We run virtual reality halls and build our own equipment. In the game, our visitors walk further than the hall is long. We need a motorized VR walking shoe: a battery-driven platform worn under one foot, which carries the wearer back toward the middle of the room as he walks. It must carry him forward, backward, sideways and diagonally without turning his foot.

He wears his own walking shoe, up to 280 mm long, 98 mm wide at the ball and 84 mm at the arch. He must lift and tilt his foot at each step without lifting the machine. He hangs in a ceiling harness and gives commands from a phone. The halls are dry and dusty, with hard, level floors.

We need 20 right-foot units a year; the left foot will follow. It is a middle-priced product: cost matters, but so do spares from ordinary catalogues. We have the usual workshop for milling, turning, sheet metal, welding, sewing and electronics, with printers of 300 mm bed, and suppliers for castings, mouldings, gears, heat treatment and circuit boards.

| Need | Target or limit |
|---|---|
| Wearer, all on one foot | 113 kg |
| Carrying speed, lengthwise and sideways | 1.2 m/s |
| Length x width x height, foot down | 360 x 240 x 320 mm at most |
| Sole above floor, standing | 90 mm at most |
| Middle of foot to inner edge | 90 mm at most |
| Free lift of foot | 110 mm at least |
| Free tilt, foot raised | 25° toe up, 60° heel up at least |
| Mass without the wearer's shoe | 4.5 kg |
| Floor joints to pass | 2 mm high |
| Battery | 14.8 V nominal, for our chargers with XT60 plugs |
| Walking time on a charge | 30 min |
| Braking after a stop command or lost link | begins within 0.25 s |

## Design

## What one step asks of it

In mid-step one shoe carries the whole wearer: 113 x 9.81 = 1109 N, moving from heel to ball. With the platform, about 118 kg has to be moved. I take rolling drag as 4.5 % of the weight, or 52 N, still to be measured. When the foot swings it tows the platform; 5 kg at 1 g is about 50 N.

## Going sideways without steering

Four mecanum wheels would also move in every direction, but each needs its own motor. At 350 g a motor, that adds 0.7 kg to a tight mass limit, and the platform would twist whenever the foot unloads a corner. I use two separate sets of omni wheels, one driven along the foot and one across it. Each set's rollers let the other set push, so two motors are enough.

The bought wheels are 50 x 25 mm, rated at 30 kg. Five stand in a row along the inner edge. Six stand on two long axles under the outer half, at 150 and 193 mm from that edge. The foot's middle is at 80 mm, between the two groups. Taking the outer group at its mean of 171.5 mm, the inner row carries 91.5 / 147 = 62 % of the weight, or 14 kg a wheel when the wearer stands centrally.

## One motor for five wheels

A belt along a straight row of equal pulleys hardly wraps the middle ones, so each would need extra rollers. Gears suit the row better. Wheels of 50 mm at 52 mm pitch leave 2 mm between them, and 52 mm is also the span of two 36-tooth wheel gears with a 16-tooth idler between, at module 1. The motor stands in a 110 mm gap in the row and drives both ways through 30-tooth idlers.

The reduction is 36 / 16 = 2.25. A 16-tooth pinion leaves 1.65 mm between its root and the corners of the keyway for the 8 mm motor shaft. The 36-tooth gear, in its case, leaves 3.5 mm above the floor.

The 230 rpm/V motor gives 0.0415 N m/A. At 35 A and 90 % efficiency the axles get 0.0415 x 35 x 2.25 x 0.9 = 2.9 N m, which is 118 N at the floor. At 20 A they get 67 N, more than the steady drag. At 1.2 m/s the motor turns at 1030 rpm, far below the 3400 rpm that 14.8 V allows.

The peak tooth force is 1.45 N m / 8 mm = 182 N. On a 12 mm face that bends the tooth root to about 50 MPa, as much as PETG bears at all. Pinions and idlers are therefore case-hardened 16MnCr5 and the wheel gears 7075 aluminium, all hobbed and greased. Printed covers keep out dust except at the 3.3 mm gap round each pinion's hub, which still needs a seal.

## A deck that is low and light

A solid aluminium deck of 302 x 210 x 12 mm would weigh 2.05 kg. I print it in PETG and let three 25 x 8 mm bars of 6061 aluminium into its underside, beneath ball, arch and heel. Suppose one bar alone carries the wearer between the gearbox tower at 49 mm and its own outer end at 180 mm. The stress at its screw hole is then about 110 MPa, under half the alloy's yield. Each step repeats it, so fatigue at the hole has still to be worked out. From the bar's end the printed deck passes the load on to the outer lugs, which needs a load test.

Lying flat, the deck does not fit a 300 mm printer bed at any angle, so it has three sections. Two steel dowels cross each seam; one locates, the other stands in a slot and keeps the faces level. A 36 x 3 mm aluminium strip runs the full length and is screwed into the long gear cover below.

The deck's top is 70 mm above the floor. The motors, 50 mm in diameter, fit beneath it with 1 mm to spare.

## Letting the foot rise and tilt

Strapping the foot to the deck would make the wearer lift the whole machine. Instead a stirrup holds his shoe and rides on a carriage. A single round post would let the foot turn: 50 N at the toe, 160 mm away, is 8 N m. Two 8 mm rods 220 mm apart take that as a pair of 36 N forces.

The rods stand outside the foot, so the feet can stay close together. At full lift the side pull at the toe acts 133 mm above the rod feet. It puts 25 + 36 = 61 N on the front rod, which bends it to 61 x 133 / 50.3 = 161 MPa.

The stirrup lands on the deck, so body weight bypasses the guide. The carriage's ends are cranked up by 19 mm to clear the 18 mm rod feet while the pivot stays low. The top bar stops the lift. If a high step picks up the platform, screws in grooves of the rods and clips under their feet hold by form.

The stirrup turns on a 14 mm pin in two bronze bushes. Two stop pins in curved grooves limit the tilt. Hook-and-loop straps 50 mm wide hold the shoe.

## Making twenty a year

Moulds cannot pay at this volume, so deck, lugs, gear cases, carriage, stirrup and boxes are printed in PETG. Printing sets no bearing fit, so seats are bored or reamed afterwards. The lugs print flat, with the wheel load along the layers. The long gear cases are narrow enough to lie diagonally on the bed.

Short axles are turned in C45 with a collar. Long axles and guide rods are cut from hardened ground shafting. Wheels, motors, bearings, keys and clips are bought.

## Power and leads

The electronics sit behind the rods. A tray holds two speed controllers, a radio board and a switch with a 40 A fuse; the battery lies in a box above. The XT60 plug is drawn by hand for charging. The fore-aft motor's leads rise through a slot in the deck. The sideways motor's leads loop round the heel, held by clips and a notch in the tray. The loop stands out 16 mm behind the deck, where the other foot would kick it, so a printed guard with 2.5 mm walls surrounds it. Two screws hold the guard to the deck's outer edge.

## Order of building

Deck, bars and rods come first. Each gearbox is built aside, tied to its motor, and screwed under the deck as one unit. Wheels and lugs then slide on one at a time. Leads are clipped down only after the last lug, because three lugs cross their path. Tray, battery box, lead guard and binding follow. For service, the battery box lifts off after four screws, with no lead tying it to the tray once the battery plug is drawn.

## Check against the brief

- **Wearer, 113 kg:** missed by the wheels. With all the weight on the heel I estimate up to 45 kg on one wheel, against 30. The rating holds in every stance only to 113 x 30 / 45 = 75 kg. I chose them for a low deck and catalogue spares, but wheels rated for at least 60 kg, a third above my estimate, must replace them; they have yet to be found in a catalogue, and need a load test. Larger ones would widen the gear spacing and raise the deck; each extra millimetre of diameter adds 5 mm of length, so the 32 mm left allow 56 mm at most.
- **Shoe:** met, 90 mm between the cheeks for 84 at the arch, 55 mm from its middle to the carriage for 49 at the ball, and 302 mm of deck for 280.
- **Speed, 1.2 m/s:** to be tested. The motors have the speed and the steady force both ways if drag stays near 52 N, but gather speed too slowly, as shown below.
- **Size:** met with the present wheels, 328 x 218 x 288 mm with the foot down, including toe wheel and lead guard, within 360 x 240 x 320.
- **Sole height:** met, 76.5 mm with the stirrup's 6.5 mm floor, under the 90 allowed.
- **Foot to inner edge:** met, 80 mm against 90 at most.
- **Lift:** met, 127 mm where 110 are asked.
- **Tilt:** met at full lift for a shoe that bends at the ball, 30° toe up and 70° heel up, for 25° and 60°. The toe of a stiff, flat sole touches the deck near 60°; longer rods must free it, within the 32 mm of height left.
- **Mass, 4.5 kg:** missed. The parts add up to an estimated 5.2 kg, to be weighed. I see no cheap way to save 0.7 kg, and stronger wheels and the brakes below add more: what mass can you accept?
- **Floor joints, 2 mm:** missed from a standstill. A roller of 6.2 mm radius climbs one only with 1.09 times its load, 150 N for a wheel with 14 kg, against 118 N at peak. Larger rollers and more drive force must be worked out. The gear cases clear the floor by 3.5 mm unloaded; to be tested under load.
- **Battery:** met, four cells of 3.7 V give 14.8 V, with an XT60 plug.
- **Walking time:** to be tested. The pack holds 14.8 x 3 = 44 Wh, which allows 88 W on average for 30 minutes; drag takes 52 x 1.2 = 62 W while the foot is down, and the new brakes will draw current to stay open.
- **Braking in 0.25 s:** to be tested; it rests on firmware.
- **Cost:** not costed. The hobbed gears are the first place to save.

Other weak spots stay open. After drag, a full load gains only (118 - 52) / 118 = 0.56 m/s², so it takes about two seconds to reach speed, longer than a step lasts; it needs stronger motors or a greater reduction. Braking is electrical only, and relies on the harness as back-up. If the power fails, the shoe rolls on and the wearer can fall, so each drive needs a spring-applied brake that closes by itself; its torque and its place under the deck have to be worked out. There is no sensor under the foot to tell the drive when it lands; the deck must sense his weight at heel, arch and ball, because he lands and pushes off with the stirrup tilted clear, or the drive may pull his foot away. The sensors' kind, cover and leads have to be worked out. The power switch must be built up from a switch module, a fuse holder and a Y lead, whose fit in the tray is still to be checked.

None of these changes is in the model that follows yet. The wheels, stronger drives, brakes, landing sensors and power switch hold up its release: please let nobody ride before they are built in and tested, along with the deck's strength and the braking time. The mass must be weighed with them, and needs your answer.

design.py (build123d, millimetres) builds the pieces and their assembly, and ends with product, the parts list, where each made piece names the folder of its shop programs. Its other words: bodies: what moves as one, the first standing still; joins: how the copies of a body hold; joints: a tree, each at 0 in the pose drawn; stops: copies that meet at the end of a range; couples: gears, screws, belts and cables; rolls: how it runs on the floor; cables: drawn only; order: each copy with the way it comes from, and how far; show: about six seconds of the product at work; along: threaded on before the wire is fixed; carries: the load of its use; yearly: how many are made in a year; spec: the ratings, loads, sizes and flows of such a product; drives: what moves each axis; tools: tool points with their payload. Part 1 of 3:

FILE: design.py
"""Motorized VR walking shoe, right foot: an omni-wheel platform with a fore-aft and a sideways drive, and a binding that lifts and pitches."""

import math

from build123d import *


# ---------------------------------------------------------------- sizes
# x runs from toe to heel, y from the inner edge of the deck outward, z up from the floor.

# Omni wheel
WHEEL_D, WHEEL_W, HUB_W, HUB_BOSS_D = 50, 25, 31, 12
ROLLER_R, ROLLER_L, ROLLER_PIN_D, ROLLERS_A_ROW = 6.2, 26, 2.5, 4
AXLE_H = WHEEL_D / 2
ROLLER_RING = AXLE_H - ROLLER_R
ROLLER_ROW = WHEEL_W / 2 - ROLLER_R

# Deck
DECK_L, DECK_W, DECK_T, DECK_TOP = 302, 210, 12, 70
DECK_UNDER = DECK_TOP - DECK_T
SEAMS = (-54, 50)
STRIP_Y, STRIP_W, STRIP_T = 77, 36, 3
BAR_W, BAR_T, BAR_YS = 25, 8, (2, 180)  # aluminium cross bars let into the deck's underside, from the fore-aft lugs to the far row of sideways lugs
BAR_WINDOW_D, BAR_WINDOW_YS = 15, (19, 36, 170)  # lightening holes toward the bars' ends
BAR_SCREWS = [(x, 124) for x in (-5.5, 5.5)]
DOWEL_YS, DOWEL_D, DOWEL_L, DOWEL_OUT = (30, 125), 5, 20, 7
DOWEL_SOCKET_D, DOWEL_SOCKET_L, DOWEL_MOUTH = DOWEL_D + 0.1, DOWEL_OUT + 1, DOWEL_D + 0.8
DOWEL_TRAVEL = 0.5  # each way along the seam: the near dowel locates a section, the far one stands in a slot and only keeps it level
TONGUE_L, TONGUE_W, TONGUE_H = 9, 5, 1.5  # locates each drive in the deck
PLAY = 0.2  # between printed pieces
END_FLOAT = 0.4  # of a wheel on its key

# Standard parts
B608, B688, B684 = (8, 22, 7), (8, 16, 5), (4, 9, 4)  # bore, outside, width
SEAT_TIGHT, STEEL_TIGHT = 0.03, 0.01  # seats in plastic and in steel are this much under size
AXLE_D = B608[0]
KEY_W, KEY_L, MOTOR_KEY_L, KEYSEAT_DEPTH, KEYWAY_TO = 2, 20, 12, 1.2, 5  # DIN 6885 A
CLIP_GROOVE_D, CLIP_D, CLIP_T, CLIP_GROOVE_W = 7, 14, 0.9, 0.95  # DIN 6799
COLLAR_D, COLLAR_W = 16, 8  # DIN 705
BUSH_D, BUSH_L = 15, 45  # LM8LUU
CLEAR = {3: 3.4, 4: 4.5, 5: 5.5}
SUNK_HEAD = {3: 6.72, 4: 8.96, 5: 11.2}  # ISO 10642
CAP_BORE = 6.2  # for an M3 cap head
INSERT_HOLE_L = 9.5
PILOT_D = 2.3  # for 2.9 tapping screws

# Lugs
LUG_W, LUG_T, LUG_SKIN, LUG_WINDOW_D, LUG_SLIT, LUG_SCREWS = 33, 10, 2, 14, 1, 19
LUG_H = DECK_UNDER - AXLE_H

# Drives. Each is laid out in a frame of its own: u along the gear train, h up, t along the axles from the motor mount's face.
STATIONS, MOTOR_X = (-132, -80, 30, 82, 134), -25
BAR_XS = [STATIONS[k] for k in (1, 2, 4)]  # under ball, arch and heel
SIDE_AXLE_YS, SIDE_MOTOR_Y, SIDE_X = (150, 193), 110, 8
FORE = Plane((0, 0, 0), x_dir=(-1, 0, 0), z_dir=(0, 1, 0)).location
SIDE = Plane((SIDE_X, 0, 0), x_dir=(0, 1, 0), z_dir=(1, 0, 0)).location
MOTOR_D, MOTOR_L, MOTOR_BASE_L, MOTOR_H, MOTOR_PCD, MOTOR_T = 50, 50, 12, 32, 30, 5
MOUNT_SCREWS = 41
STAY_W = 9  # the stay that ties a motor mount to its drive half
WIRE_D, WIRE_PITCH, WIRE_H, WIRE_U, WIRE_BEND = 3, 3.2, 56.5, 16, 9.5  # four motor leads side by side under the deck
WIRE_MID, WIRE_WAY = WIRE_U + 1.5 * WIRE_PITCH, 14.5
MODULE, PRESSURE_ANGLE, BACKLASH, GEAR_W = 1, 20, 0.1, 12  # aluminium wheel gears on hardened steel idlers, in lithium grease
PINION_Z, GEAR_Z, SMALL_IDLER_Z, LARGE_IDLER_Z = 16, 36, 16, 30
GEAR_HOLES, IDLER_HOLES = (6, 22), (5, 17.5)  # six lightening holes: diameter and circle
WHEEL_T = LUG_SKIN + B608[2] + HUB_W / 2
TOWER_T, PLATE_T, COVER_T, GEAR_T, WALL_T = 42, 56, 61, 62, 75  # where each begins
FORE_BACK_T, SIDE_BACK_T, COVER_SCREW_T = 82, 84, 77.5
CASE_R, GEAR_ROOM = 21.5, 0.8
GEAR_HUB_T, GEAR_HUB_D, PINION_HUB_D, PINION_SET_Z = TOWER_T + B608[2], 14, 13, 3
GEAR_KEY_T, MOTOR_KEY_T = (GEAR_HUB_T + WALL_T) / 2, GEAR_T + GEAR_W / 2 - 1
AXLE_COLLAR_D, AXLE_END, CHAMFER = 10, 3, 0.4
PIN_HEAD_D, PIN_HEAD_L, PIN_COLLAR_D, PIN_L, PIN_CHAMFER = 5, 5.5, 6.5, 17.5, 0.3  # idler pin
PIN_COLLAR_L, PIN_HOLE_D, PIN_HOLE_L = GEAR_T - COVER_T, B684[0] + 0.03, 6.2
IDLER_FLOAT = 0.6  # between the pin's collar and the cover's post
POST_T = GEAR_T + GEAR_W + IDLER_FLOAT
GEAR_BORE, GEAR_NOSE, PINION_BORE = 8.03, 1, 8.02
LAP_H, LAP_U, LAP_T = 4, 70, 66  # the tongue by which the two drives slide together
FORE_COVER_SLOTS = [(u, h) for u in (106, -56, -108) for h in (9.5, 47)]
FORE_COVER_SCREWS = FORE_COVER_SLOTS + [(-MOTOR_X, 12)]
COVER_TRAVEL = 0.4  # each way along the train: the idler pins locate the long cover, and its outer screws stand in slots
SIDE_COVER_SCREWS = [(92, 14), (92, 47), (150, 50.5), (171.5, 9)]
FORE_HALF_SCREWS = [(-x, GEAR_HUB_T) for x in BAR_XS]
SIDE_HALF_SCREWS = [(SIDE_AXLE_YS[0], GEAR_HUB_T)]
HALF_TONGUES = {"fore-aft": (-STATIONS[0], DECK_UNDER, GEAR_HUB_T), "sideways": (SIDE_AXLE_YS[1], DECK_UNDER, GEAR_HUB_T)}
SIDE_COVER_TOP_SCREWS = [(SIDE_MOTOR_Y, 72), (SIDE_AXLE_YS[1], 72)]
STRIP_SCREW_XS = sorted((*STATIONS, MOTOR_X))
SPOKE_ANGLES = (-20, -30, -5, 0, 10, 35, 0)

# Sideways wheels and lugs by axle (0 near, 1 far) and x
SIDE_WHEELS = [(0, -132), (0, -11.5), (0, SIDE_X + WALL_T + B608[2] + HUB_W / 2), (1, -87.5), (1, SIDE_X + TOWER_T - HUB_W / 2), (1, 133)]
SIDE_LUGS = [(SIDE_WHEELS[k][0], SIDE_WHEELS[k][1] - way * (WHEEL_T + END_FLOAT), way) for k, way in ((0, -1), (1, 1), (3, -1), (4, 1), (5, 1))] + [(1, -148, 1)]
SIDE_CLIPS = [(0, SIDE_WHEELS[0][1] - HUB_W / 2 - CLIP_GROOVE_W), (0, SIDE_WHEELS[2][1] + HUB_W / 2), (1, SIDE_WHEELS[5][1] + HUB_W / 2)]
SIDE_COLLARS = [(0, SIDE_WHEELS[1][1] + HUB_W / 2), (1, SIDE_WHEELS[3][1] - HUB_W / 2 - COLLAR_W)]
SIDE_AXLE_ENDS = ((-151, 124), (-147, 152))

# Lift guide
ROD_D, ROD_L, ROD_Y, ROD_SPAN, GUIDE_X, ROD_SOCKET, ROD_CHAMFER = 8, 218, 146, 220, 24, 3, 0.5
ROD_XS = (GUIDE_X - ROD_SPAN / 2, GUIDE_X + ROD_SPAN / 2)
FOOT_L, FOOT_W, FOOT_H, FOOT_BOLTS, FOOT_SET_Z = 28, 20, 18, 18.6, 9
FOOT_BOLT_ROWS, FOOT_BOLT_L = 11, 25  # a bolt in each corner holds a foot against tipping either way
FOOT_WASHER_D, FOOT_WASHER_T = 6, 0.6  # ISO 10644, captive on the bolt
FOOT_ADJUST, ROD_GROOVE_W = 0.4, 3.4  # the feet slide to suit the carriage; their set screws stand in grooves
ROD_GROOVE_Z = ROD_SOCKET + FOOT_SET_Z - ROD_GROOVE_W / 2
TOP_BAR_L, TOP_BAR_W, TOP_BAR_H, TOP_BAR_Z, TOP_BAR_SET_ZS = 272, 12, 25, 263, (7, 18)
ROD_NECK_D = 5.5  # the top bar's screws stand in two deep grooves of each rod, as cross pins would
ROD_CLIP_GROOVE_D, ROD_CLIP_D, ROD_CLIP_T, ROD_CLIP_GROOVE_W = 6, 12, 0.7, 0.75  # DIN 6799, under each foot
ROD_Z = DECK_TOP - ROD_SOCKET
ROD_GROOVES = [(ROD_SOCKET - ROD_CLIP_T, ROD_CLIP_GROOVE_D, ROD_CLIP_GROOVE_W), (ROD_GROOVE_Z, CLIP_GROOVE_D, ROD_GROOVE_W),
               *[(TOP_BAR_Z + z - ROD_Z - ROD_GROOVE_W / 2, ROD_NECK_D, ROD_GROOVE_W) for z in TOP_BAR_SET_ZS]]  # start, diameter, width
CARRIAGE_L, CARRIAGE_W, CARRIAGE_H, CRANK, CRANK_X, BUSH_WINDOW = 241, 22, 46, 19, 90, 7
KEEPER_X, KEEPER_W, KEEPER_T = (-19.8, 9.5), 18, 0.5  # shuts a ball bushing in from below
KEEPER_HOLES = [(-17.2, y) for y in (-5, 5)]
LIFT, PITCH, PITCH_RANGE = 48, 14, (-30, 70)
PIVOT_H, STOP_D, STOP_L, STOP_R, STOP_ANGLES = 24, 6, 10, 17.5, (90, 270)  # pivot and its two stop pins
PIVOT_BUSH, BUSH_FLANGE_D, BUSH_FLANGE_T = (14, 20, 10), 26, 3  # ISO 2795 flanged bush: bore, outside, length
PIVOT_Z = DECK_TOP + LIFT + PIVOT_H
LIFT_LEFT = TOP_BAR_Z - (PIVOT_Z + CARRIAGE_H / 2 + CRANK)

# Binding, from the middle of the stirrup's underside
STIRRUP_Y, STIRRUP_INSIDE, STIRRUP_WALL, STIRRUP_FLOOR, STIRRUP_CORNER = 80, 90, 4.5, 6.5, 12
STIRRUP_OUTLINE = [(-40, 0), (42, 0), (42, 78), (37, 112), (21, 114), (-36, 75)]
PAD_OUTLINE = [(-37, 0), (25, 0), (25, 75), (10, 75), (-37, 42)]  # doubles the outer cheek round the pivot
INSTEP_ANGLE, LEAN, LEAN_FROM, LEAN_R = 35, 22, 45, 50  # the cheeks lean in toward the instep
INSTEP_FOLD, INSTEP_FROM, INSTEP_CROWN = 12.5, 17, 105
HEEL_FOLD_X, HEEL_FROM, HEEL_CROWN, HEEL_SLOT_TOP = 33.5, 22, 114, 98
STRAP_W, STRAP_T, STRAP_SLOT, STRAP_FLAT, STRAP_KNEE = 50, 1.5, 4, 6, 6
HOOK_T, TAIL_WRAP, TAB_ANGLE, TAB_L = 1, 33, 25, 18  # each tail ends past the crown in a tab without hooks
CHEEK_Y = (STIRRUP_INSIDE + STIRRUP_WALL) / 2
PIVOT_Y = ROD_Y - CARRIAGE_W / 2 - STIRRUP_Y  # the carriage's face
FLANGE_D, FLANGE_T, FLANGE_PCD, PIVOT_GAP, PIVOT_TAP_L = 45, 4, 32, 1, 11  # pivot pin
PIVOT_D, PIVOT_ROOT, PIVOT_STACK, PIVOT_FLOAT = PIVOT_BUSH[0] - 0.05, 0.6, 21, 0.4
WASHER_D, WASHER_T = 22, 3.5
FLANGED_INSERT_D, INSERT_FLANGE_D, INSERT_FLANGE_T = 5.6, 9, 1  # M4, set from inside the stirrup
SLANT = Plane((0, 0, 0), x_dir=(0, 1, 0), z_dir=(math.cos(math.radians(INSTEP_ANGLE)), 0, math.sin(math.radians(INSTEP_ANGLE))))
# The wearer's shoe: x, half width, underside, top
SHOE_ROWS = [(-164, 8, 41, 52), (-161, 21, 34, 61), (-153, 33, 28, 68), (-139, 42, 22, 72), (-117, 47, 15, 72), (-92, 49, 10, 68), (-66, 47, 7, 78), (-42, 42, 6, 95),
             (-16, 42, 6, 112), (10, 41, 6, 124), (34, 40, 6, 131), (56, 39, 6, 134), (76, 37, 6, 132), (93, 31, 6, 126), (104, 22, 7, 114), (110, 12, 10, 96), (112, 4, 18, 70)]
SHOE_UNDER = min(row[2] for row in SHOE_ROWS)

# Electronics
TRAY_X, TRAY_Y, TRAY_H, TRAY_FLOOR, WALL = (-108, 146), (161, 210), 27, 3, 2
BOX_X, BOX_H, BOX_FLOOR, LID_T, BOSS_D = (-63, 88), 37, 5, 3, 8
TRAY_MID = sum(TRAY_Y) / 2
BOX_Z = DECK_TOP + TRAY_H
BOX_TRAVEL = 0.4  # each way: the box's two screws at the toe stand in slots, which their heads cover
TRAY_SCREW_XS = (-101, 105)
TRAY_SLOT_X, TRAY_SLOT_Z, TRAY_SLOT = 107, 16, (8, 4)  # the small opening in the inner wall
BOARD_X, BOARD_L, BOARD_W, BOARD_T, BOARD_POST = -67, 60, 39, 1.6, 10
BOARD_HOLES = [(x, y) for x in (-14, 14) for y in (-15.5, 15.5)]
BOARD_PLUGS = {"fore-aft": -12, "sideways": 13}  # along the board's heel edge
BOARD_PLUG_X = 23
# Keyed plugs: width, height, length of the nose, length of the grip, pitch of the pins
XT60, XT30, MR60, JST_GH6, JST_GH4 = (15.6, 8.2, 7.5, 16, 7.2), (10.2, 5.2, 5.5, 9, 5), (22, 8.6, 8, 14, 6.5), (8.8, 4.2, 3.5, 3, 1.25), (6.3, 4.2, 3.5, 3, 1.25)
ESC_XS, ESC_L, ESC_W, ESC_H, ESC_SCREWS = (12, 63), 48, 39, 17, 24
ESC_POSTS, ESC_POST_D, ESC_LEAD_Z = [(20, 3), (20, 8)], 4, 19.5
ESC_PHASE_Z, ESC_HALL_Y, ESC_HALL_Z, ESC_SERIAL_XS, ESC_SERIAL_Y = 7, 10, 14, (4, 18), -15
BATTERY_X, BATTERY_L, BATTERY_W, BATTERY_H, PAD_T = -0.8, 104, 42, 28, 6
SWITCH_X, SWITCH_Y, SWITCH_L, SWITCH_W, SWITCH_H = 123.5, -7, 20, 30, 46  # it stands on the tray's floor, and its head rises through the cover
SWITCH_SCREWS, SWITCH_OUTLETS = [(SWITCH_L / 2, y) for y in (-8, 8)], (6.5, -6.5)
PLUG_Y, PLUG_Z, BUTTON_Z = 9.5, 37.5, 38
FUSE_Y, FUSE_W, FUSE_T, FUSE_H, FUSE_BLADE_L = -4, 19.1, 5.1, 12, 6.5  # ISO 8820-3 type C
RISER_X, RISER_Y = (SEAMS[0], -32), (168, 199)  # where the fore-aft motor's leads come up; their plugs pass it
LANE_Y = SWITCH_Y + (SWITCH_W + WIRE_WAY) / 2  # the sideways motor's leads pass beside the switch
WIRE_GRIP = 0.9 * WIRE_D  # clips and cover squeeze the silicone leads by a tenth
LOOP_LANE_X = 129
CLIP_FOOT = 12
CABLE_CLIPS = [(MOTOR_X - WIRE_MID, 122, 0), (108, SIDE_MOTOR_Y + WIRE_MID, -90), (LOOP_LANE_X, 158, 180)]
GUARD_L, GUARD_W, GUARD_ZS, GUARD_T = 20, 19, (-5, 42), 2.5  # round the leads' loop at the heel, from the deck's outer corner
GUARD_EAR, GUARD_SCREW_XS = 22, (-17, -5)

# ---------------------------------------------------------------- helpers
X, Y, Z = Vector(1, 0, 0), Vector(0, 1, 0), Vector(0, 0, 1)
STANDING = (Align.CENTER, Align.CENTER, Align.MIN)
CUT = Mode.SUBTRACT


def sin(degrees):
    return math.sin(math.radians(degrees))


def cos(degrees):
    return math.cos(math.radians(degrees))


def facing(point, way):
    """A place whose z axis points that way."""
    return Plane(point, z_dir=way).location


def block(xs, ys, zs, mode=Mode.ADD):
    with Locations((sum(xs) / 2, sum(ys) / 2, sum(zs) / 2)):
        Box(abs(xs[1] - xs[0]), abs(ys[1] - ys[0]), abs(zs[1] - zs[0]), mode=mode)


def about(middle, size):
    return middle - size / 2, middle + size / 2


def posts(points, way, d, length):
    with Locations(*[facing(p, way) for p in points]):
        Cylinder(d / 2, length, align=STANDING)


def holes(points, way, d, depth, mouth=None):
    """Holes from these points, with a countersink or lead-in of that mouth."""
    if points:
        with Locations(*[facing(p, way) for p in points]):
            Cylinder(d / 2, depth, align=STANDING, mode=CUT)
            if mouth:
                Cone(mouth / 2, d / 2, (mouth - d) / 2, align=STANDING, mode=CUT)


def seats(points, way, bearing, depth=None, tight=SEAT_TIGHT):
    holes(points, way, bearing[1] - tight, depth or bearing[2], bearing[1] + 0.6)


def insert_holes(points, way, d=3, depth=INSERT_HOLE_L):
    holes(points, way, d + 1, depth)


def slots(points, d, travel, depth, way=Z, along=X, mouth=None):
    """From these points: holes of diameter d, drawn out by this much each way, with a lead-in of that mouth."""
    planes = [Plane(p, x_dir=along, z_dir=way) for p in points]
    with BuildSketch(*planes) as outline:
        SlotCenterToCenter(2 * travel, d)
    extrude(outline.sketch, depth, dir=way, mode=CUT)
    if mouth:
        with BuildSketch(*planes) as lead_in:
            SlotCenterToCenter(2 * travel, mouth)
        extrude(lead_in.sketch, mouth - d, dir=way, taper=45, mode=CUT)


def hexagon_pockets(points, way, across, depth, corner=X):
    with BuildSketch(*[Plane(p, x_dir=corner, z_dir=way) for p in points]) as pockets:
        RegularPolygon(across / 2, 6, major_radius=False)
    extrude(pockets.sketch, depth, dir=way, mode=CUT)


def lathe(profile):
    """Adds the solid of revolution of (radius, z) corners."""
    with BuildSketch(Plane.XZ) as section:
        Polygon(*profile, align=None)
    revolve(section.sketch, Axis.Z)


def rod_profile(d, z0, z1, edge=CHAMFER):
    return [(0, z0), (d / 2 - edge, z0), (d / 2, z0 + edge), (d / 2, z1 - edge), (d / 2 - edge, z1), (0, z1)]


def hanger(width, height):
    """A lug's outline about its axis: round below, square above."""
    with BuildSketch() as outline:
        Circle(width / 2)
        Rectangle(width, height, align=(Align.CENTER, Align.MIN))
    return outline.sketch


def tongue(point):
    """The tapered tongue on top of a motor mount or bearing tower."""
    with BuildSketch(Plane(point, x_dir=X, z_dir=Y)) as root:
        Rectangle(TONGUE_L, TONGUE_W)
    extrude(root.sketch, TONGUE_H, dir=Y, taper=40)


def six_on(circle, z):
    return [(circle / 2 * cos(a), circle / 2 * sin(a), z) for a in range(30, 360, 60)]


def ribbon(start, heading, steps, thickness, plane):
    """A band along a line of steps: a length, or (angle to the left, radius)."""
    at, rails = Vector(*start), ([], [])
    for step in steps:
        turn, radius = step if isinstance(step, tuple) else (0, 0)
        left = Vector(-sin(heading), cos(heading))
        centre = at + left * math.copysign(radius, turn)
        if turn:
            marks = [(centre + (at - centre).rotate(Axis.Z, a), left.rotate(Axis.Z, a)) for a in (0, turn / 2, turn)]
        else:
            marks = [(at, left), (at + Vector(cos(heading), sin(heading)) * step, left)]
        for rail, side in zip(rails, (0.5, -0.5)):
            rail.append([p + n * side * thickness for p, n in marks])
        at, heading = marks[-1][0], heading + turn
    with BuildSketch(plane) as band:
        with BuildLine():
            for points in rails[0] + rails[1]:
                ThreePointArc(*points) if len(points) == 3 else Line(*points)
            Line(rails[0][0][0], rails[1][0][0])
            Line(rails[0][-1][-1], rails[1][-1][-1])
        make_face()
    return band.sketch


def tip_r(teeth):
    return MODULE * (teeth + 2) / 2


def gear_outline(teeth, z=0):
    """Involute spur teeth, one of them on +x."""
    pitch, tip = MODULE * teeth / 2, tip_r(teeth)
    base, root = pitch * cos(PRESSURE_ANGLE), pitch - 1.25 * MODULE
    involute = lambda r: math.degrees(math.tan(a := math.acos(min(base / r, 1))) - a)
    half = lambda r: math.degrees((math.pi * MODULE / 2 - BACKLASH) / 2 / pitch) + involute(pitch) - involute(r)
    foot = max(base, root + 0.4 * MODULE)
    with BuildSketch(Plane.XY.offset(z)) as outline:
        with BuildLine():
            for k in range(teeth):
                at = lambda r, a: (r * cos(360 * k / teeth + a), r * sin(360 * k / teeth + a))
                heel = half(foot) + math.degrees(0.25 * MODULE / root)
                for side in (-1, 1):
                    ThreePointArc(*[at(r, side * half(r)) for r in (foot, (foot + tip) / 2, tip)])
                    ThreePointArc(at(foot, side * half(foot)), at(root + 0.35 * (foot - root), side * (0.75 * half(foot) + 0.25 * heel)), at(root, side * heel))
                ThreePointArc(at(tip, -half(tip)), at(tip, 0), at(tip, half(tip)))
                Line(at(root, heel), at(root, 360 / teeth - heel))
        make_face()
    return outline.sketch


def keyseats(zs, length=KEY_L, mode=CUT, high=AXLE_D):
    with BuildSketch(*[Plane((AXLE_D / 2 - KEYSEAT_DEPTH, 0, z), x_dir=Z, z_dir=X) for z in zs]) as outline:
        SlotOverall(length, KEY_W)
    extrude(outline.sketch, high, dir=X, mode=mode)


# ---------------------------------------------------------------- the two gear trains
def between(a, b, teeth_a, teeth, teeth_b, side):
    """The centre of an idler that meshes with the gears at a and b."""
    ra, rb, span = MODULE * (teeth_a + teeth) / 2, MODULE * (teeth_b + teeth) / 2, math.dist(a, b)
    along = (ra * ra - rb * rb + span * span) / (2 * span)
    across, du, dh = side * math.sqrt(max(ra * ra - along * along, 0)), (b[0] - a[0]) / span, (b[1] - a[1]) / span
    return a[0] + along * du - across * dh, a[1] + along * dh + across * du


def meshed(centre, teeth, mate):
    """(centre, teeth, angle) of a gear whose teeth stand in its mate's gaps."""
    way = math.degrees(math.atan2(centre[1] - mate[0][1], centre[0] - mate[0][0]))
    return centre, teeth, way + 180 + 180 / teeth - (mate[2] - way) * mate[1] / teeth


AXLES = [f"fore-aft axle {k}" for k in range(1, 6)] + ["sideways axle 1", "sideways axle 2"]
ROTORS = ["fore-aft rotor", "sideways rotor"]
AXLE_CENTRES = [(-x, AXLE_H) for x in STATIONS] + [(y, AXLE_H) for y in SIDE_AXLE_YS]
# Each idler: the shaft that turns it, the axle that it turns, its teeth, and the side on which it lies
IDLERS = {"fore-aft idler 1": (ROTORS[0], 1, LARGE_IDLER_Z, -1), "fore-aft idler 2": (ROTORS[0], 2, LARGE_IDLER_Z, 1),
          "fore-aft idler 3": (AXLES[1], 0, SMALL_IDLER_Z, 0), "fore-aft idler 4": (AXLES[2], 3, SMALL_IDLER_Z, 0), "fore-aft idler 5": (AXLES[3], 4, SMALL_IDLER_Z, 0),
          "sideways idler 1": (ROTORS[1], 5, SMALL_IDLER_Z, -1), "sideways idler 2": (AXLES[5], 6, SMALL_IDLER_Z, 1)}
SHAFTS = {ROTORS[0]: ((-MOTOR_X, MOTOR_H), PINION_Z, 90), ROTORS[1]: ((SIDE_MOTOR_Y, MOTOR_H), PINION_Z, 90)}
for idler, (source, k, teeth, side) in IDLERS.items():
    SHAFTS[idler] = meshed(between(SHAFTS[source][0], AXLE_CENTRES[k], SHAFTS[source][1], teeth, GEAR_Z, side), teeth, SHAFTS[source])
    angle = meshed(AXLE_CENTRES[k], GEAR_Z, SHAFTS[idler])[2]
    SHAFTS[AXLES[k]] = (AXLE_CENTRES[k], GEAR_Z, SPOKE_ANGLES[k] + math.remainder(angle - SPOKE_ANGLES[k], 360 / GEAR_Z))


def frame_of(name):
    return FORE if name.startswith("fore-aft") else SIDE


def on_shaft(name, t=0, turned=True):
    centre, _, angle = SHAFTS[name]
    return frame_of(name) * Pos(*centre, t) * Rot(0, 0, angle * turned)


def centres(drive, kind, t):
    return [(*centre, t) for name, (centre, _, _) in SHAFTS.items() if name.startswith(f"{drive} {kind}")]


def side_axle(k, x):
    return on_shaft(AXLES[5 + k], x - SIDE_X)


FLIP = Rot(0, 180, 0)
WHEELS = [(a, WHEEL_T) for a in AXLES[:5]] + [(AXLES[5 + k], x - SIDE_X) for k, x in SIDE_WHEELS]
LUG_AXLES = AXLES[:5] + [AXLES[5 + k] for k, _, _ in SIDE_LUGS]
LUGS = [on_shaft(a, 0, False) for a in AXLES[:5]] + [on_shaft(AXLES[5 + k], x - SIDE_X, False) * (FLIP if way < 0 else Pos()) for k, x, way in SIDE_LUGS]
MOUNTS = [on_shaft(r, 0, False) for r in ROTORS]
MOUNT_H = DECK_UNDER - MOTOR_H
MOTOR_SCREWS = [(MOTOR_PCD / 2 * cos(a), MOTOR_PCD / 2 * sin(a), 0) for a in range(0, 360, 90)]
LUG_INSERTS = [(u, LUG_H, LUG_T / 2) for u in about(0, LUG_SCREWS)]
STAY_AT = ((STAY_W - MOTOR_D) / 2, MOUNT_H - STAY_W / 2)
MOUNT_INSERTS = [(u, MOUNT_H, LUG_T / 2) for u in about(0, MOUNT_SCREWS)]
# Everything that hangs from the deck on an M3 screw: the copy, and the mouth of its insert
HUNG = [(f"Wheel lug-{k}", lug * facing(p, Y)) for k, lug in enumerate(LUGS, 1) for p in LUG_INSERTS]
HUNG += [(f"Motor mount-{k}", mount * facing(p, Y)) for k, mount in enumerate(MOUNTS, 1) for p in MOUNT_INSERTS]
HUNG += [(host, frame * facing((u, DECK_UNDER, t), Y)) for host, frame, spots in
         (("Fore-aft drive half-1", FORE, FORE_HALF_SCREWS), ("Sideways drive half-1", SIDE, SIDE_HALF_SCREWS), ("Sideways gear cover-1", SIDE, SIDE_COVER_TOP_SCREWS)) for u, t in spots]
STRIP_HOLES = [(x, 0, 4) for x in STRIP_SCREW_XS] + [(SIDE_X + LUG_T / 2, SIDE_MOTOR_Y - MOUNT_SCREWS / 2 - STRIP_Y, 3)]
BAR_HOLES = [(x, LUG_T / 2, 3) for x in about(0, LUG_SCREWS)] + [(0, GEAR_HUB_T, 3), (0, STRIP_Y, 4)]
TONGUES = [mount * Pos(0, MOUNT_H, LUG_T / 2) for mount in MOUNTS] + [frame_of(drive) * Pos(*p) for drive, p in HALF_TONGUES.items()]
FOOT_HOLES = [(x, y) for x in about(0, FOOT_BOLTS) for y in about(0, FOOT_BOLT_ROWS)]
FOOT_BOLT_SPOTS = [(rod + x, ROD_Y + y) for rod in ROD_XS for x, y in FOOT_HOLES]
# The foot bolts that stand over a bar screw into it, and all bars are drilled alike; the two beside the toe's bar have nuts
BAR_TAPS = [(x, y, 4) for x, y in BAR_SCREWS] + [(round(x - bar, 1), y, 3) for bar in BAR_XS for x, y in FOOT_BOLT_SPOTS if abs(x - bar) < BAR_W / 2]
FOOT_NUT_SPOTS = [(x, y) for x, y in FOOT_BOLT_SPOTS if all(abs(x - bar) > BAR_W / 2 for bar in BAR_XS)]
NUT_ACROSS, NUT_POCKET = 5.5, 6.4
CLIP_PLACES = [Pos(x, y, DECK_UNDER) * Rot(0, 0, a) for x, y, a in CABLE_CLIPS]
TRAY_BOSSES = [(x, y) for x in (TRAY_X[0] + 5.5, BOX_X[1] + 5.5) for y in about(0, TRAY_Y[1] - TRAY_Y[0] - 11)]
BOX_BOSSES = [(x, y) for x in about(sum(BOX_X) / 2, BOX_X[1] - BOX_X[0] - 11) for y in about(0, TRAY_Y[1] - TRAY_Y[0] - 11)]
FLOOR_SCREWS = [(x, 0) for esc in ESC_XS for x in about(esc, ESC_SCREWS)] + [(SWITCH_X + x, SWITCH_Y + y) for x, y in SWITCH_SCREWS]
TRAY_WIDE = about(0, TRAY_Y[1] - TRAY_Y[0])
TRAY_INSIDE = about(0, TRAY_Y[1] - TRAY_Y[0] - 2 * WALL)


# ---------------------------------------------------------------- deck
def deck_section(x0, x1):
    """The deck between two seams, its underside at z = 0."""
    here = lambda points, z: [(x, y, z) for x, y, *_ in points if x0 < x < x1]
    with BuildPart() as deck:
        block((x0, x1), (0, DECK_W), (0, DECK_T))
        chamfer(deck.edges().filter_by(Axis.Z) + deck.faces().sort_by(Axis.Z)[-1].edges(), 0.5)
        block((x0, x1), about(STRIP_Y, STRIP_W + 2 * PLAY), (DECK_T - STRIP_T, DECK_T), CUT)
        for x in (x for x in BAR_XS if x0 < x < x1):
            block(about(x, BAR_W + PLAY), (BAR_YS[0] - 0.4, BAR_YS[1] + 0.4), (0, BAR_T), CUT)
            holes([(x + dx, y, DECK_T) for dx, y in BAR_SCREWS], -Z, CLEAR[4], DECK_T, SUNK_HEAD[4])
        for place in TONGUES:
            x, y, _ = place.position
            across = abs(place.z_axis.direction.Y) > 0.5
            if x0 < x < x1:
                block(about(x, (TONGUE_L if across else TONGUE_W) + PLAY), about(y, (TONGUE_W if across else TONGUE_L) + PLAY), (0, TONGUE_H + 0.3), CUT)
        holes(here([place.position for _, place in HUNG], DECK_T), -Z, CLEAR[3], DECK_T, SUNK_HEAD[3])
        holes(here([(x, STRIP_Y) for x in STRIP_SCREW_XS], 0), Z, CLEAR[4], DECK_T)
        if bolts := here(FOOT_BOLT_SPOTS, 0):
            slots(here([(x, ROD_Y) for x in ROD_XS], DECK_T - ROD_SOCKET), ROD_D + PLAY, FOOT_ADJUST, ROD_SOCKET)
            holes(here([(x, ROD_Y) for x in ROD_XS], DECK_T), -Z, ROD_CLIP_D + 2 * FOOT_ADJUST, 1)
            holes(bolts, Z, CLEAR[3], DECK_T)
        if nuts := here(FOOT_NUT_SPOTS, 0):
            hexagon_pockets(nuts, Z, NUT_ACROSS + PLAY, NUT_POCKET, corner=Y)
        insert_holes(here([(x, TRAY_MID) for x in TRAY_SCREW_XS], DECK_T), -Z, 4, 8)
        holes(here([(place * Pos(CLIP_FOOT, 0, 0)).position for place in CLIP_PLACES], 0), Z, PILOT_D, 8.5)
        holes(here([(DECK_L / 2 + x, DECK_W) for x in GUARD_SCREW_XS], DECK_T / 2), -Y, PILOT_D, 8.5)
        if x0 in SEAMS:
            holes([(x0, y, DECK_T / 2) for y in DOWEL_YS], X, DOWEL_D - SEAT_TIGHT, DOWEL_L - DOWEL_OUT, DOWEL_MOUTH)
        if x1 in SEAMS:
            near, far = [(x1, y, DECK_T / 2) for y in DOWEL_YS]
            holes([near], -X, DOWEL_SOCKET_D, DOWEL_SOCKET_L, DOWEL_MOUTH)
            slots([far], DOWEL_SOCKET_D, DOWEL_TRAVEL, DOWEL_SOCKET_L, way=-X, along=Y, mouth=DOWEL_MOUTH)
        if x0 == RISER_X[0]:
            block(RISER_X, RISER_Y, (0, DECK_T), CUT)
    return deck.part


def make_toe_deck():
    return deck_section(-DECK_L / 2, SEAMS[0])


def make_middle_deck():
    return deck_section(*SEAMS)


def make_heel_deck():
    return deck_section(SEAMS[1], DECK_L / 2)


def make_deck_strip():
    with BuildPart() as strip:
        Box(DECK_L, STRIP_W, STRIP_T, align=STANDING)
        for x, y, d in STRIP_HOLES:
            holes([(x, y, STRIP_T)], -Z, CLEAR[d], STRIP_T, SUNK_HEAD[d])
    return strip.part


def make_deck_bar():
    with BuildPart() as bar:
        block(about(0, BAR_W), BAR_YS, (0, BAR_T))
        for x, y, d in BAR_HOLES:
            holes([(x, y, 0)], Z, CLEAR[d], BAR_T)
        for x, y, d in BAR_TAPS:
            holes([(x, y, 0)], Z, d, BAR_T)
        holes([(0, y, 0) for y in BAR_WINDOW_YS], Z, BAR_WINDOW_D, BAR_T)
    return bar.part


def make_cable_clip():
    """Hangs from z = 0 and squeezes four leads against the deck."""
    inside, low = WIRE_WAY / 2, -0.9 * WIRE_D
    with BuildPart() as clip:
        block((-inside - 1.6, inside + 1.6), about(0, 8), (low - 1.6, 0))
        block((inside, CLIP_FOOT + 4.5), about(0, 8), (-2.5, 0))
        block((-inside, inside), about(0, 8), (low, 0), CUT)
        holes([(CLIP_FOOT, 0, 0)], -Z, 3.2, 2.5)
    return clip.part


def make_lead_guard():
    """About the deck's outer heel corner, at its underside. Open above and below, so that it prints upright."""
    with BuildPart() as guard:
        block((0, GUARD_L), (-GUARD_W, GUARD_T), GUARD_ZS)
        block((0, GUARD_L - GUARD_T), (GUARD_T - GUARD_W, 0), GUARD_ZS, CUT)
        block((-GUARD_EAR, 0), (0, GUARD_T), (GUARD_ZS[0], DECK_T))
        holes([(x, GUARD_T, DECK_T / 2) for x in GUARD_SCREW_XS], -Y, 3.2, GUARD_T)
    return guard.part


# ---------------------------------------------------------------- drives
def make_wheel_lug():
    """About its axle, with the outer face at z = 0. It slides on along the axle, and its flat top clocks it against the deck."""
    with BuildPart() as lug:
        extrude(hanger(LUG_W, LUG_H), LUG_T)
        chamfer(lug.faces().sort_by(Axis.Z)[0].edges(), CHAMFER)
        seats([(0, 0, LUG_T)], -Z, B608, LUG_T - LUG_SKIN)
        holes([(0, 0, 0)], Z, LUG_WINDOW_D, LUG_SKIN)
        block(about(0, LUG_SLIT), (-LUG_W / 2, 0), (0, LUG_SKIN / 2), CUT)
        insert_holes(LUG_INSERTS, -Y)
    return lug.part


def make_motor_mount():
    """About the motor's axis, with the outer face at z = 0."""
    with BuildPart() as mount:
        extrude(hanger(MOTOR_D, MOUNT_H), LUG_T)
        chamfer(mount.faces().sort_by(Axis.Z)[0].edges(), CHAMFER)
        tongue((0, MOUNT_H, LUG_T / 2))
        block(about(STAY_AT[0], STAY_W), about(STAY_AT[1], STAY_W), (LUG_T, PLATE_T))
        holes([(0, 0, LUG_T)], Z, MOTOR_D + 2, PLATE_T)
        insert_holes([(*STAY_AT, PLATE_T)], -Z)
        # only the two top corners keep the full thickness; they cradle the motor's base
        holes([(0, 0, MOTOR_T)], Z, MOTOR_D + 2 * PLAY, LUG_T)
        block(about(0, MOTOR_D), (-MOTOR_D, 12), (MOTOR_T, LUG_T), CUT)
        block(about(0, 22), (0, MOUNT_H + TONGUE_H), (MOTOR_T, LUG_T), CUT)
        holes([(0, 0, 0)], Z, 10, MOTOR_T)
        holes(MOTOR_SCREWS, Z, CLEAR[4], MOTOR_T, SUNK_HEAD[4])
        insert_holes(MOUNT_INSERTS, -Y, depth=8.5)
    return mount.part


def case_outline(drive, t):
    """The outline that a drive half and its cover share."""
    us = [u for u, _, _ in centres(drive, "axle", t)]
    u0, u1, low = min(us), max(us), AXLE_H - CASE_R
    with BuildSketch(Plane.XY.offset(t)) as outline:
        with BuildLine():
            ThreePointArc((u1, low), (u1 + CASE_R * cos(40), AXLE_H - CASE_R * sin(40)), end := (u1 + CASE_R * cos(9), AXLE_H + CASE_R * sin(9)))
            if drive == "fore-aft":
                ThreePointArc((u0, low), (u0 - CASE_R * cos(40), AXLE_H - CASE_R * sin(40)), start := (u0 - CASE_R * cos(9), AXLE_H + CASE_R * sin(9)))
                Polyline(end, (u1 + LUG_W / 2, DECK_UNDER), (u0 - LUG_W / 2, DECK_UNDER), start)
                Line((u0, low), (u1, low))
            else:
                near = FORE_BACK_T + PLAY
                Polyline(end, (u1 + LUG_W / 2, DECK_UNDER), (near, DECK_UNDER), (near, low + 8), (near + 8, low), (u1, low))
        make_face()
    return outline.sketch


def wire_notch(drive, ts):
    block(about(centres(drive, "rotor", 0)[0][0] + WIRE_MID, WIRE_WAY), (WIRE_H - WIRE_D / 2 - 0.5, DECK_UNDER), ts, CUT)


def drive_half(drive, cover_screws, deck_screws):
    """The plate that carries a drive's gears, with a bearing tower for each axle."""
    with BuildPart() as half:
        extrude(case_outline(drive, PLATE_T), COVER_T - PLATE_T, dir=Z)
        with BuildSketch(Plane.XY.offset(TOWER_T)):
            with Locations(*centres(drive, "axle", 0)):
                add(TOWER)
        extrude(amount=PLATE_T - TOWER_T)
        holes(centres(drive, "rotor", TOWER_T), Z, MOTOR_D + 2, PLATE_T - TOWER_T)
        holes(centres(drive, "rotor", PLATE_T), Z, 2 * (tip_r(PINION_Z) + GEAR_ROOM), COVER_T - PLATE_T)
        seats(centres(drive, "axle", TOWER_T), Z, B608)
        holes(centres(drive, "axle", TOWER_T), Z, GEAR_HUB_D + 4, COVER_T - TOWER_T)
        holes(centres(drive, "idler", COVER_T), -Z, PIN_HEAD_D - SEAT_TIGHT, COVER_T - PLATE_T, PIN_HEAD_D + 0.6)
        holes([Vector(p) + Vector(STAY_AT) for p in centres(drive, "rotor", COVER_T)], -Z, CLEAR[3], COVER_T - PLATE_T, SUNK_HEAD[3])
        tongue(HALF_TONGUES[drive])
        insert_holes([(u, h, COVER_T) for u, h in cover_screws], -Z, depth=COVER_T - PLATE_T)
        insert_holes([(u, DECK_UNDER, t) for u, t in deck_screws], -Y)
        wire_notch(drive, (TOWER_T, COVER_T))
    return half.part


TOWER = hanger(LUG_W, LUG_H)


def make_fore_aft_drive_half():
    return drive_half("fore-aft", FORE_COVER_SCREWS, FORE_HALF_SCREWS)


def make_sideways_drive_half():
    return drive_half("sideways", SIDE_COVER_SCREWS, SIDE_HALF_SCREWS)


def gear_cover(drive, back, screws):
    """Adds what the two covers share: the gears' room, and seats for the idler pins and the motor shaft."""
    extrude(case_outline(drive, COVER_T), back - COVER_T, dir=Z)
    for name, (centre, teeth, _) in SHAFTS.items():
        if name.startswith(drive):
            holes([(*centre, COVER_T)], Z, 2 * (tip_r(teeth) + GEAR_ROOM), WALL_T - COVER_T)
    posts(centres(drive, "idler", WALL_T), -Z, PIN_COLLAR_D, WALL_T - POST_T)
    holes(centres(drive, "idler", POST_T), Z, PIN_HOLE_D, PIN_HOLE_L, PIN_HOLE_D + 0.6)
    seats(centres(drive, "rotor", WALL_T), Z, B688)
    holes(centres(drive, "rotor", WALL_T), Z, 12, B688[2] + 0.5)
    holes([(u, h, COVER_T) for u, h in screws], Z, CLEAR[3], back - COVER_T)
    holes([(u, h, COVER_SCREW_T) for u, h in screws], Z, CAP_BORE, back - COVER_SCREW_T)
    wire_notch(drive, (COVER_T, back))


LAP_XS = (SIDE_X + LAP_T, SIDE_X + SIDE_BACK_T)
STRIP_INSERTS = [(-x, DECK_UNDER - LAP_H * (LAP_XS[0] < x < LAP_XS[1]), STRIP_Y) for x in STRIP_SCREW_XS]


def make_fore_aft_gear_cover():
    with BuildPart() as cover:
        gear_cover("fore-aft", FORE_BACK_T, FORE_COVER_SCREWS)
        slots([(u, h, COVER_T) for u, h in FORE_COVER_SLOTS], CLEAR[3], COVER_TRAVEL, FORE_BACK_T - COVER_T)
        slots([(u, h, COVER_SCREW_T) for u, h in FORE_COVER_SLOTS], CAP_BORE, COVER_TRAVEL, FORE_BACK_T - COVER_SCREW_T)
        holes(centres("fore-aft", "axle", WALL_T), Z, CLIP_D + 2, AXLE_END + 1)
        block((-LAP_XS[1] - PLAY, -LAP_XS[0] + PLAY), (DECK_UNDER - LAP_H, DECK_UNDER), (LAP_U - PLAY, FORE_BACK_T), CUT)
        for u, h, t in STRIP_INSERTS:
            insert_holes([(u, h, t)], -Y, 4, max(h - 48.5, 7))
    return cover.part


def make_sideways_gear_cover():
    with BuildPart() as cover:
        gear_cover("sideways", SIDE_BACK_T, SIDE_COVER_SCREWS)
        seats(centres("sideways", "axle", WALL_T), Z, B608)
        holes(centres("sideways", "axle", WALL_T), Z, LUG_WINDOW_D, SIDE_BACK_T - WALL_T)
        block((LAP_U, FORE_BACK_T + 1), (DECK_UNDER - LAP_H, DECK_UNDER), (LAP_T, SIDE_BACK_T))
        chamfer(cover.faces().sort_by(Axis.X)[0].edges().filter_by(Axis.Y), 1)
        holes([(STRIP_Y, DECK_UNDER, STATIONS[3] - SIDE_X)], -Y, CLEAR[4], LAP_H)
        insert_holes([(u, DECK_UNDER, t) for u, t in SIDE_COVER_TOP_SCREWS], -Y)
    return cover.part


def grooved(profile, grooves):
    """A rod's profile with grooves: start, diameter, width."""
    cuts = [p for z, d, width in sorted(grooves) for p in ((AXLE_D / 2, z), (d / 2, z), (d / 2, z + width), (AXLE_D / 2, z + width))]
    return profile[:-3] + cuts + profile[-3:]


SHORT_AXLE_ENDS, SHORT_AXLE_COLLAR = (LUG_SKIN, WALL_T + AXLE_END), (WHEEL_T + HUB_W / 2 + END_FLOAT, TOWER_T)


def make_short_axle():
    rod, (c0, c1) = rod_profile(AXLE_D, *SHORT_AXLE_ENDS), SHORT_AXLE_COLLAR
    collar = [(AXLE_D / 2, c0), (AXLE_COLLAR_D / 2, c0), (AXLE_COLLAR_D / 2, c1), (AXLE_D / 2, c1)]
    with BuildPart() as axle:
        lathe(grooved(rod[:3] + collar + rod[3:], [(WALL_T, CLIP_GROOVE_D, CLIP_GROOVE_W)]))
        keyseats([WHEEL_T, GEAR_KEY_T])
    return axle.part


def long_axle_keys(k):
    return sorted([x for axle, x in SIDE_WHEELS if axle == k] + [SIDE_X + GEAR_KEY_T])


def long_axle_grooves(k):
    return [(x, CLIP_GROOVE_D, CLIP_GROOVE_W) for axle, x in SIDE_CLIPS if axle == k]


def long_axle(k):
    """Along z, which is the product's x."""
    with BuildPart() as axle:
        lathe(grooved(rod_profile(AXLE_D, *SIDE_AXLE_ENDS[k]), long_axle_grooves(k)))
        keyseats(long_axle_keys(k))
    return axle.part


def make_near_long_axle():
    return long_axle(0)


def make_far_long_axle():
    return long_axle(1)


GEAR_L, GEAR_TEETH_Z = WALL_T - GEAR_HUB_T - PLAY, GEAR_T - GEAR_HUB_T


def make_wheel_gear():
    """Its two noses bear on the inner rings of the bearings, or on the clip."""
    nose, hub, bore = HUB_BOSS_D / 2, GEAR_HUB_D / 2, GEAR_BORE / 2
    with BuildPart() as gear:
        lathe([(bore, 0), (nose, 0), (nose, GEAR_NOSE), (hub, GEAR_NOSE), (hub, GEAR_TEETH_Z + GEAR_W), (nose, GEAR_TEETH_Z + GEAR_W), (nose, GEAR_L), (bore, GEAR_L)])
        extrude(gear_outline(GEAR_Z, GEAR_TEETH_Z), GEAR_W, dir=Z)
        holes([(0, 0, 0)], Z, 2 * bore, GEAR_L, 2 * bore + 0.6)
        block((0, KEYWAY_TO), about(0, KEY_W), (0, GEAR_L), CUT)
        holes(six_on(GEAR_HOLES[1], GEAR_TEETH_Z), Z, GEAR_HOLES[0], GEAR_W)
    return gear.part


def idler_gear(teeth):
    extrude(gear_outline(teeth), GEAR_W, dir=Z)
    seats([(0, 0, 0)], Z, B684, GEAR_W, STEEL_TIGHT)
    seats([(0, 0, GEAR_W)], -Z, B684, tight=STEEL_TIGHT)


def make_small_idler():
    with BuildPart() as gear:
        idler_gear(SMALL_IDLER_Z)
    return gear.part


def make_large_idler():
    with BuildPart() as gear:
        idler_gear(LARGE_IDLER_Z)
        holes(six_on(IDLER_HOLES[1], 0), Z, IDLER_HOLES[0], GEAR_W)
    return gear.part


PINION_HUB_L = GEAR_T - PLATE_T


def make_pinion():
    with BuildPart() as pinion:
        Cylinder(PINION_HUB_D / 2, PINION_HUB_L, align=STANDING)
        extrude(gear_outline(PINION_Z, PINION_HUB_L), GEAR_W, dir=Z)
        holes([(0, 0, 0)], Z, PINION_BORE, PINION_HUB_L + GEAR_W, PINION_BORE + 0.6)
        block((0, KEYWAY_TO), about(0, KEY_W), (0, PINION_HUB_L + GEAR_W), CUT)
        holes([(0, 0, PINION_SET_Z)], -X, 3, PINION_HUB_D)
    return pinion.part


def make_idler_pin():
    """The collar's outer face at z = 0; its inner face stops on the drive half."""
    head, shank = rod_profile(PIN_HEAD_D, -PIN_HEAD_L, 0, PIN_CHAMFER), rod_profile(B684[0], 0, PIN_L, PIN_CHAMFER)
    collar = [(PIN_HEAD_D / 2, -PIN_COLLAR_L), (PIN_COLLAR_D / 2, -PIN_COLLAR_L), (PIN_COLLAR_D / 2, 0), (B684[0] / 2, 0)]
    with BuildPart() as pin:
        lathe(head[:3] + collar + shank[3:])
    return pin.part


# ---------------------------------------------------------------- lift guide and binding
def make_guide_rod():
    with BuildPart() as rod:
        lathe(grooved(rod_profile(ROD_D, 0, ROD_L, ROD_CHAMFER), ROD_GROOVES))
    return rod.part


FOOT_BOLT_SEAT, FOOT_BORE = FOOT_H - 3.6 - FOOT_WASHER_T, ROD_D + 0.03


def make_rod_foot():
    with BuildPart() as foot:
        Box(FOOT_L, FOOT_W, FOOT_H, align=STANDING)
        chamfer(foot.edges(), 0.5)
        holes([(0, 0, FOOT_H)], -Z, FOOT_BORE, FOOT_H, ROD_D + 1)
        slots([(x, y, 0) for x, y in FOOT_HOLES], CLEAR[3], FOOT_ADJUST, FOOT_H)
        slots([(x, y, FOOT_BOLT_SEAT) for x, y in FOOT_HOLES], FOOT_WASHER_D + 2 * PLAY, FOOT_ADJUST, FOOT_H)
        insert_holes([(0, -FOOT_W / 2, FOOT_SET_Z)], Y, depth=4)
        holes([(0, 0, FOOT_SET_Z)], -Y, CLEAR[3], FOOT_W / 2)
    return foot.part


TOP_BAR_SOCKET, TOP_BAR_INSERT = ROD_Z + ROD_L - TOP_BAR_Z, 2

def make_top_bar():
    """Its sockets are bored in one set-up, at the same span as the carriage's seats."""
    with BuildPart() as bar:
        Box(TOP_BAR_L, TOP_BAR_W, TOP_BAR_H, align=STANDING)
        chamfer(bar.edges(), 0.5)
        holes([(x, 0, 0) for x in about(0, ROD_SPAN)], Z, FOOT_BORE, TOP_BAR_SOCKET, ROD_D + 1)
        for way in (-1, 1):
            ends = [(way * TOP_BAR_L / 2, 0, z) for z in TOP_BAR_SET_ZS]
            insert_holes(ends, -way * X, depth=TOP_BAR_INSERT + 6)
            holes(ends, -way * X, 3.2, (TOP_BAR_L - ROD_SPAN) / 2)
    return bar.part


END_UNDER = CRANK - CARRIAGE_H / 2
KEEPERS = [Rot(0, 0, a) * Pos(ROD_SPAN / 2, 0, END_UNDER - KEEPER_T) for a in (180, 0)]
FLANGE_SEAT_D, FLANGE_SEAT_LS = BUSH_FLANGE_D + 0.05, (BUSH_FLANGE_T - PIVOT_GAP, CARRIAGE_W + PIVOT_GAP - PIVOT_STACK + BUSH_FLANGE_T)
KEEPER_SCREWS = [(keeper * Pos(*p)).position for keeper in KEEPERS for p in KEEPER_HOLES]


def make_carriage():
    """About the pivot, with the rods in y = 0."""
    top, under, front = CARRIAGE_H / 2, -CARRIAGE_H / 2, -CARRIAGE_W / 2
    side = [(CRANK_X - CRANK, under), (CRANK_X, END_UNDER), (CARRIAGE_L / 2, END_UNDER), (CARRIAGE_L / 2, top + CRANK), (CRANK_X, top + CRANK), (CRANK_X - CRANK, top)]
    with BuildPart() as carriage:
        with BuildSketch(Plane.XZ):
            Polygon(*side, *[(-x, z) for x, z in side[::-1]], align=None)
        extrude(amount=CARRIAGE_W / 2, both=True)
        chamfer(carriage.faces().filter_by(Axis.Y).edges(), 0.5)
        ends = [(x, 0, END_UNDER) for x in about(0, ROD_SPAN)]
        holes(ends, Z, BUSH_D - SEAT_TIGHT, BUSH_L, BUSH_D + 0.6)
        holes(ends, Z, ROD_D + 2, CARRIAGE_H)
        holes(KEEPER_SCREWS, Z, PILOT_D, 11)
        for x, _, _ in ends:
            block(about(x, BUSH_WINDOW), (front, 0), (END_UNDER + 14, top + CRANK), CUT)
        # the bores are teardrops, so that they print lying
        with BuildSketch(Plane.XY.offset(END_UNDER)):
            with Locations(*[(x, 0) for x, _, _ in ends]):
                Polygon((-5, -5.4), (-1, -9.4), (1, -9.4), (5, -5.4), align=None)
        extrude(amount=BUSH_L, mode=CUT)
        for way, depth in zip((Y, -Y), FLANGE_SEAT_LS):
            holes([way * front], way, FLANGE_SEAT_D, depth)
            seats([way * (front + depth)], way, PIVOT_BUSH)
        # the stop pins' grooves
        slack = math.degrees(PLAY / STOP_R)
        with BuildSketch(Plane.XZ.offset(-front)):
            for a in STOP_ANGLES:
                SlotArc(Edge.make_circle(STOP_R, start_angle=a + PITCH_RANGE[0] + slack, end_angle=a + PITCH_RANGE[1] - slack), STOP_D + 2 * PLAY)
        extrude(amount=FLANGE_T - STOP_L, mode=CUT)
    return carriage.part


def make_bushing_keeper():
    """About the rod."""
    with BuildPart() as keeper:
        block(KEEPER_X, about(0, KEEPER_W), (0, KEEPER_T))
        holes([(0, 0, 0)], Z, ROD_D + 2, KEEPER_T)
        holes([(x, y, 0) for x, y in KEEPER_HOLES], Z, 3.2, KEEPER_T)
    return keeper.part


def make_pivot_washer():
    with BuildPart() as washer:
        Cylinder(WASHER_D / 2, WASHER_T, align=STANDING)
        chamfer(washer.edges().sort_by(Axis.Z)[-1], CHAMFER)
        holes([(0, 0, WASHER_T)], -Z, CLEAR[5], WASHER_T, SUNK_HEAD[5])
    return washer.part


PIVOT_PIN_L, STOP_SEAT_D = PIVOT_STACK + PIVOT_FLOAT, STOP_D - 2 * STEEL_TIGHT
FLANGE_SCREWS = [(FLANGE_PCD / 2 * cos(a), FLANGE_PCD / 2 * sin(a)) for a in range(0, 360, 45) if a not in STOP_ANGLES]
STOP_PINS = [(STOP_R * cos(a), STOP_R * sin(a)) for a in STOP_ANGLES]


def make_pivot_pin():
    """The flange's face, at z = 0, runs on the front bush."""
    flange = [(0, -FLANGE_T), (FLANGE_D / 2, -FLANGE_T), (FLANGE_D / 2, 0), (PIVOT_D / 2 + PIVOT_ROOT, 0), (PIVOT_D / 2, PIVOT_ROOT)]
    with BuildPart() as pin:
        lathe(flange + rod_profile(PIVOT_D, 0, PIVOT_PIN_L)[3:])
        holes([(0, 0, PIVOT_PIN_L)], -Z, 5, PIVOT_TAP_L)
        holes([(0, 0, PIVOT_PIN_L)], -Z, 4.2, PIVOT_TAP_L + 2)
        holes([(x, y, 0) for x, y in FLANGE_SCREWS], -Z, CLEAR[4], FLANGE_T, SUNK_HEAD[4])
        holes([(x, y, 0) for x, y in STOP_PINS], -Z, STOP_SEAT_D, FLANGE_T)
    return pin.part


# Where the instep strap folds round each cheek, across the foot and toward the instep
INSTEP_BAR = (CHEEK_Y - LEAN_R * (1 - cos(LEAN)) - INSTEP_FOLD * sin(LEAN), LEAN_FROM + LEAN_R * sin(LEAN) + INSTEP_FOLD * cos(LEAN))
HEEL_PLANE, PAD_Y = Plane((0, 0, 0), x_dir=(0, -1, 0), z_dir=Z), PIVOT_Y - PIVOT_GAP
PAD_WEB = PAD_Y - FLANGE_T - STIRRUP_INSIDE / 2


def strap_slot(plane, bar, lean):
    """The section of the slots in both cheeks; the edge that the strap pulls on is round."""
    with BuildSketch(plane) as slot:
        with Locations(Pos(*bar) * Rot(0, 0, lean)):
            Rectangle(3 * STIRRUP_WALL, STRAP_SLOT + STIRRUP_WALL / 2, align=(Align.CENTER, Align.MAX))
            Circle(STIRRUP_WALL / 2, mode=CUT)
        mirror(about=Plane.YZ)
    return slot.sketch


def make_stirrup():
    outer = CHEEK_Y + STIRRUP_WALL / 2
    with BuildPart() as stirrup:
        for side in (1, -1):
            extrude(ribbon((side * CHEEK_Y, -LEAN_FROM), 90, [2 * LEAN_FROM, (side * LEAN, LEAN_R), 35], STIRRUP_WALL, SLANT), 150, both=True)
        block((-200, 200), (-100, 100), (-200, STIRRUP_CORNER), CUT)
        floor = [(90, STIRRUP_CORNER - STIRRUP_WALL / 2), 2 * (outer - STIRRUP_CORNER), (90, STIRRUP_CORNER - STIRRUP_WALL / 2)]
        for z in (0, STIRRUP_FLOOR - STIRRUP_WALL):
            extrude(ribbon((-CHEEK_Y, STIRRUP_CORNER + z), -90, floor, STIRRUP_WALL, Plane.YZ), 60, both=True)
        with BuildSketch(Plane.XZ) as outline:
            Polygon(*STIRRUP_OUTLINE, align=None)
            fillet(outline.vertices().filter_by_position(Axis.Y, 50, 200), 3)
        extrude(amount=outer + 1, both=True, mode=Mode.INTERSECT)
        extrude(strap_slot(SLANT.offset(INSTEP_FROM - 1), INSTEP_BAR, LEAN), STRAP_W + 2, dir=SLANT.z_dir, mode=CUT)
        extrude(strap_slot(HEEL_PLANE.offset(HEEL_FROM - 1), (CHEEK_Y, HEEL_FOLD_X), 0), STRAP_W + 2, dir=Z, mode=CUT)
        block((HEEL_FOLD_X - STRAP_SLOT - STIRRUP_WALL / 2, HEEL_FOLD_X - 3), (-outer, outer), (HEEL_FROM + STRAP_W, HEEL_SLOT_TOP), CUT)
        # the pad is clamped between the pivot pin's flange and the flanges of six inserts
        with BuildSketch(Plane.XZ.offset(-CHEEK_Y)):
            Polygon(*PAD_OUTLINE, align=None)
        extrude(amount=CHEEK_Y - PAD_Y)
        block([x for x, _ in PAD_OUTLINE[:2]], (outer - STIRRUP_CORNER - 1, PAD_Y), (0, STIRRUP_FLOOR - 1))
        holes([(0, PAD_Y, PIVOT_H)], -Y, FLANGE_D + 2 * PLAY, FLANGE_T)
        mouths = [(x, STIRRUP_INSIDE / 2 + INSERT_FLANGE_T, PIVOT_H + z) for x, z in FLANGE_SCREWS]
        holes(mouths, Y, FLANGED_INSERT_D, PAD_WEB)
        holes(mouths, -Y, INSERT_FLANGE_D + 2 * PLAY, STIRRUP_CORNER)
    return stirrup.part
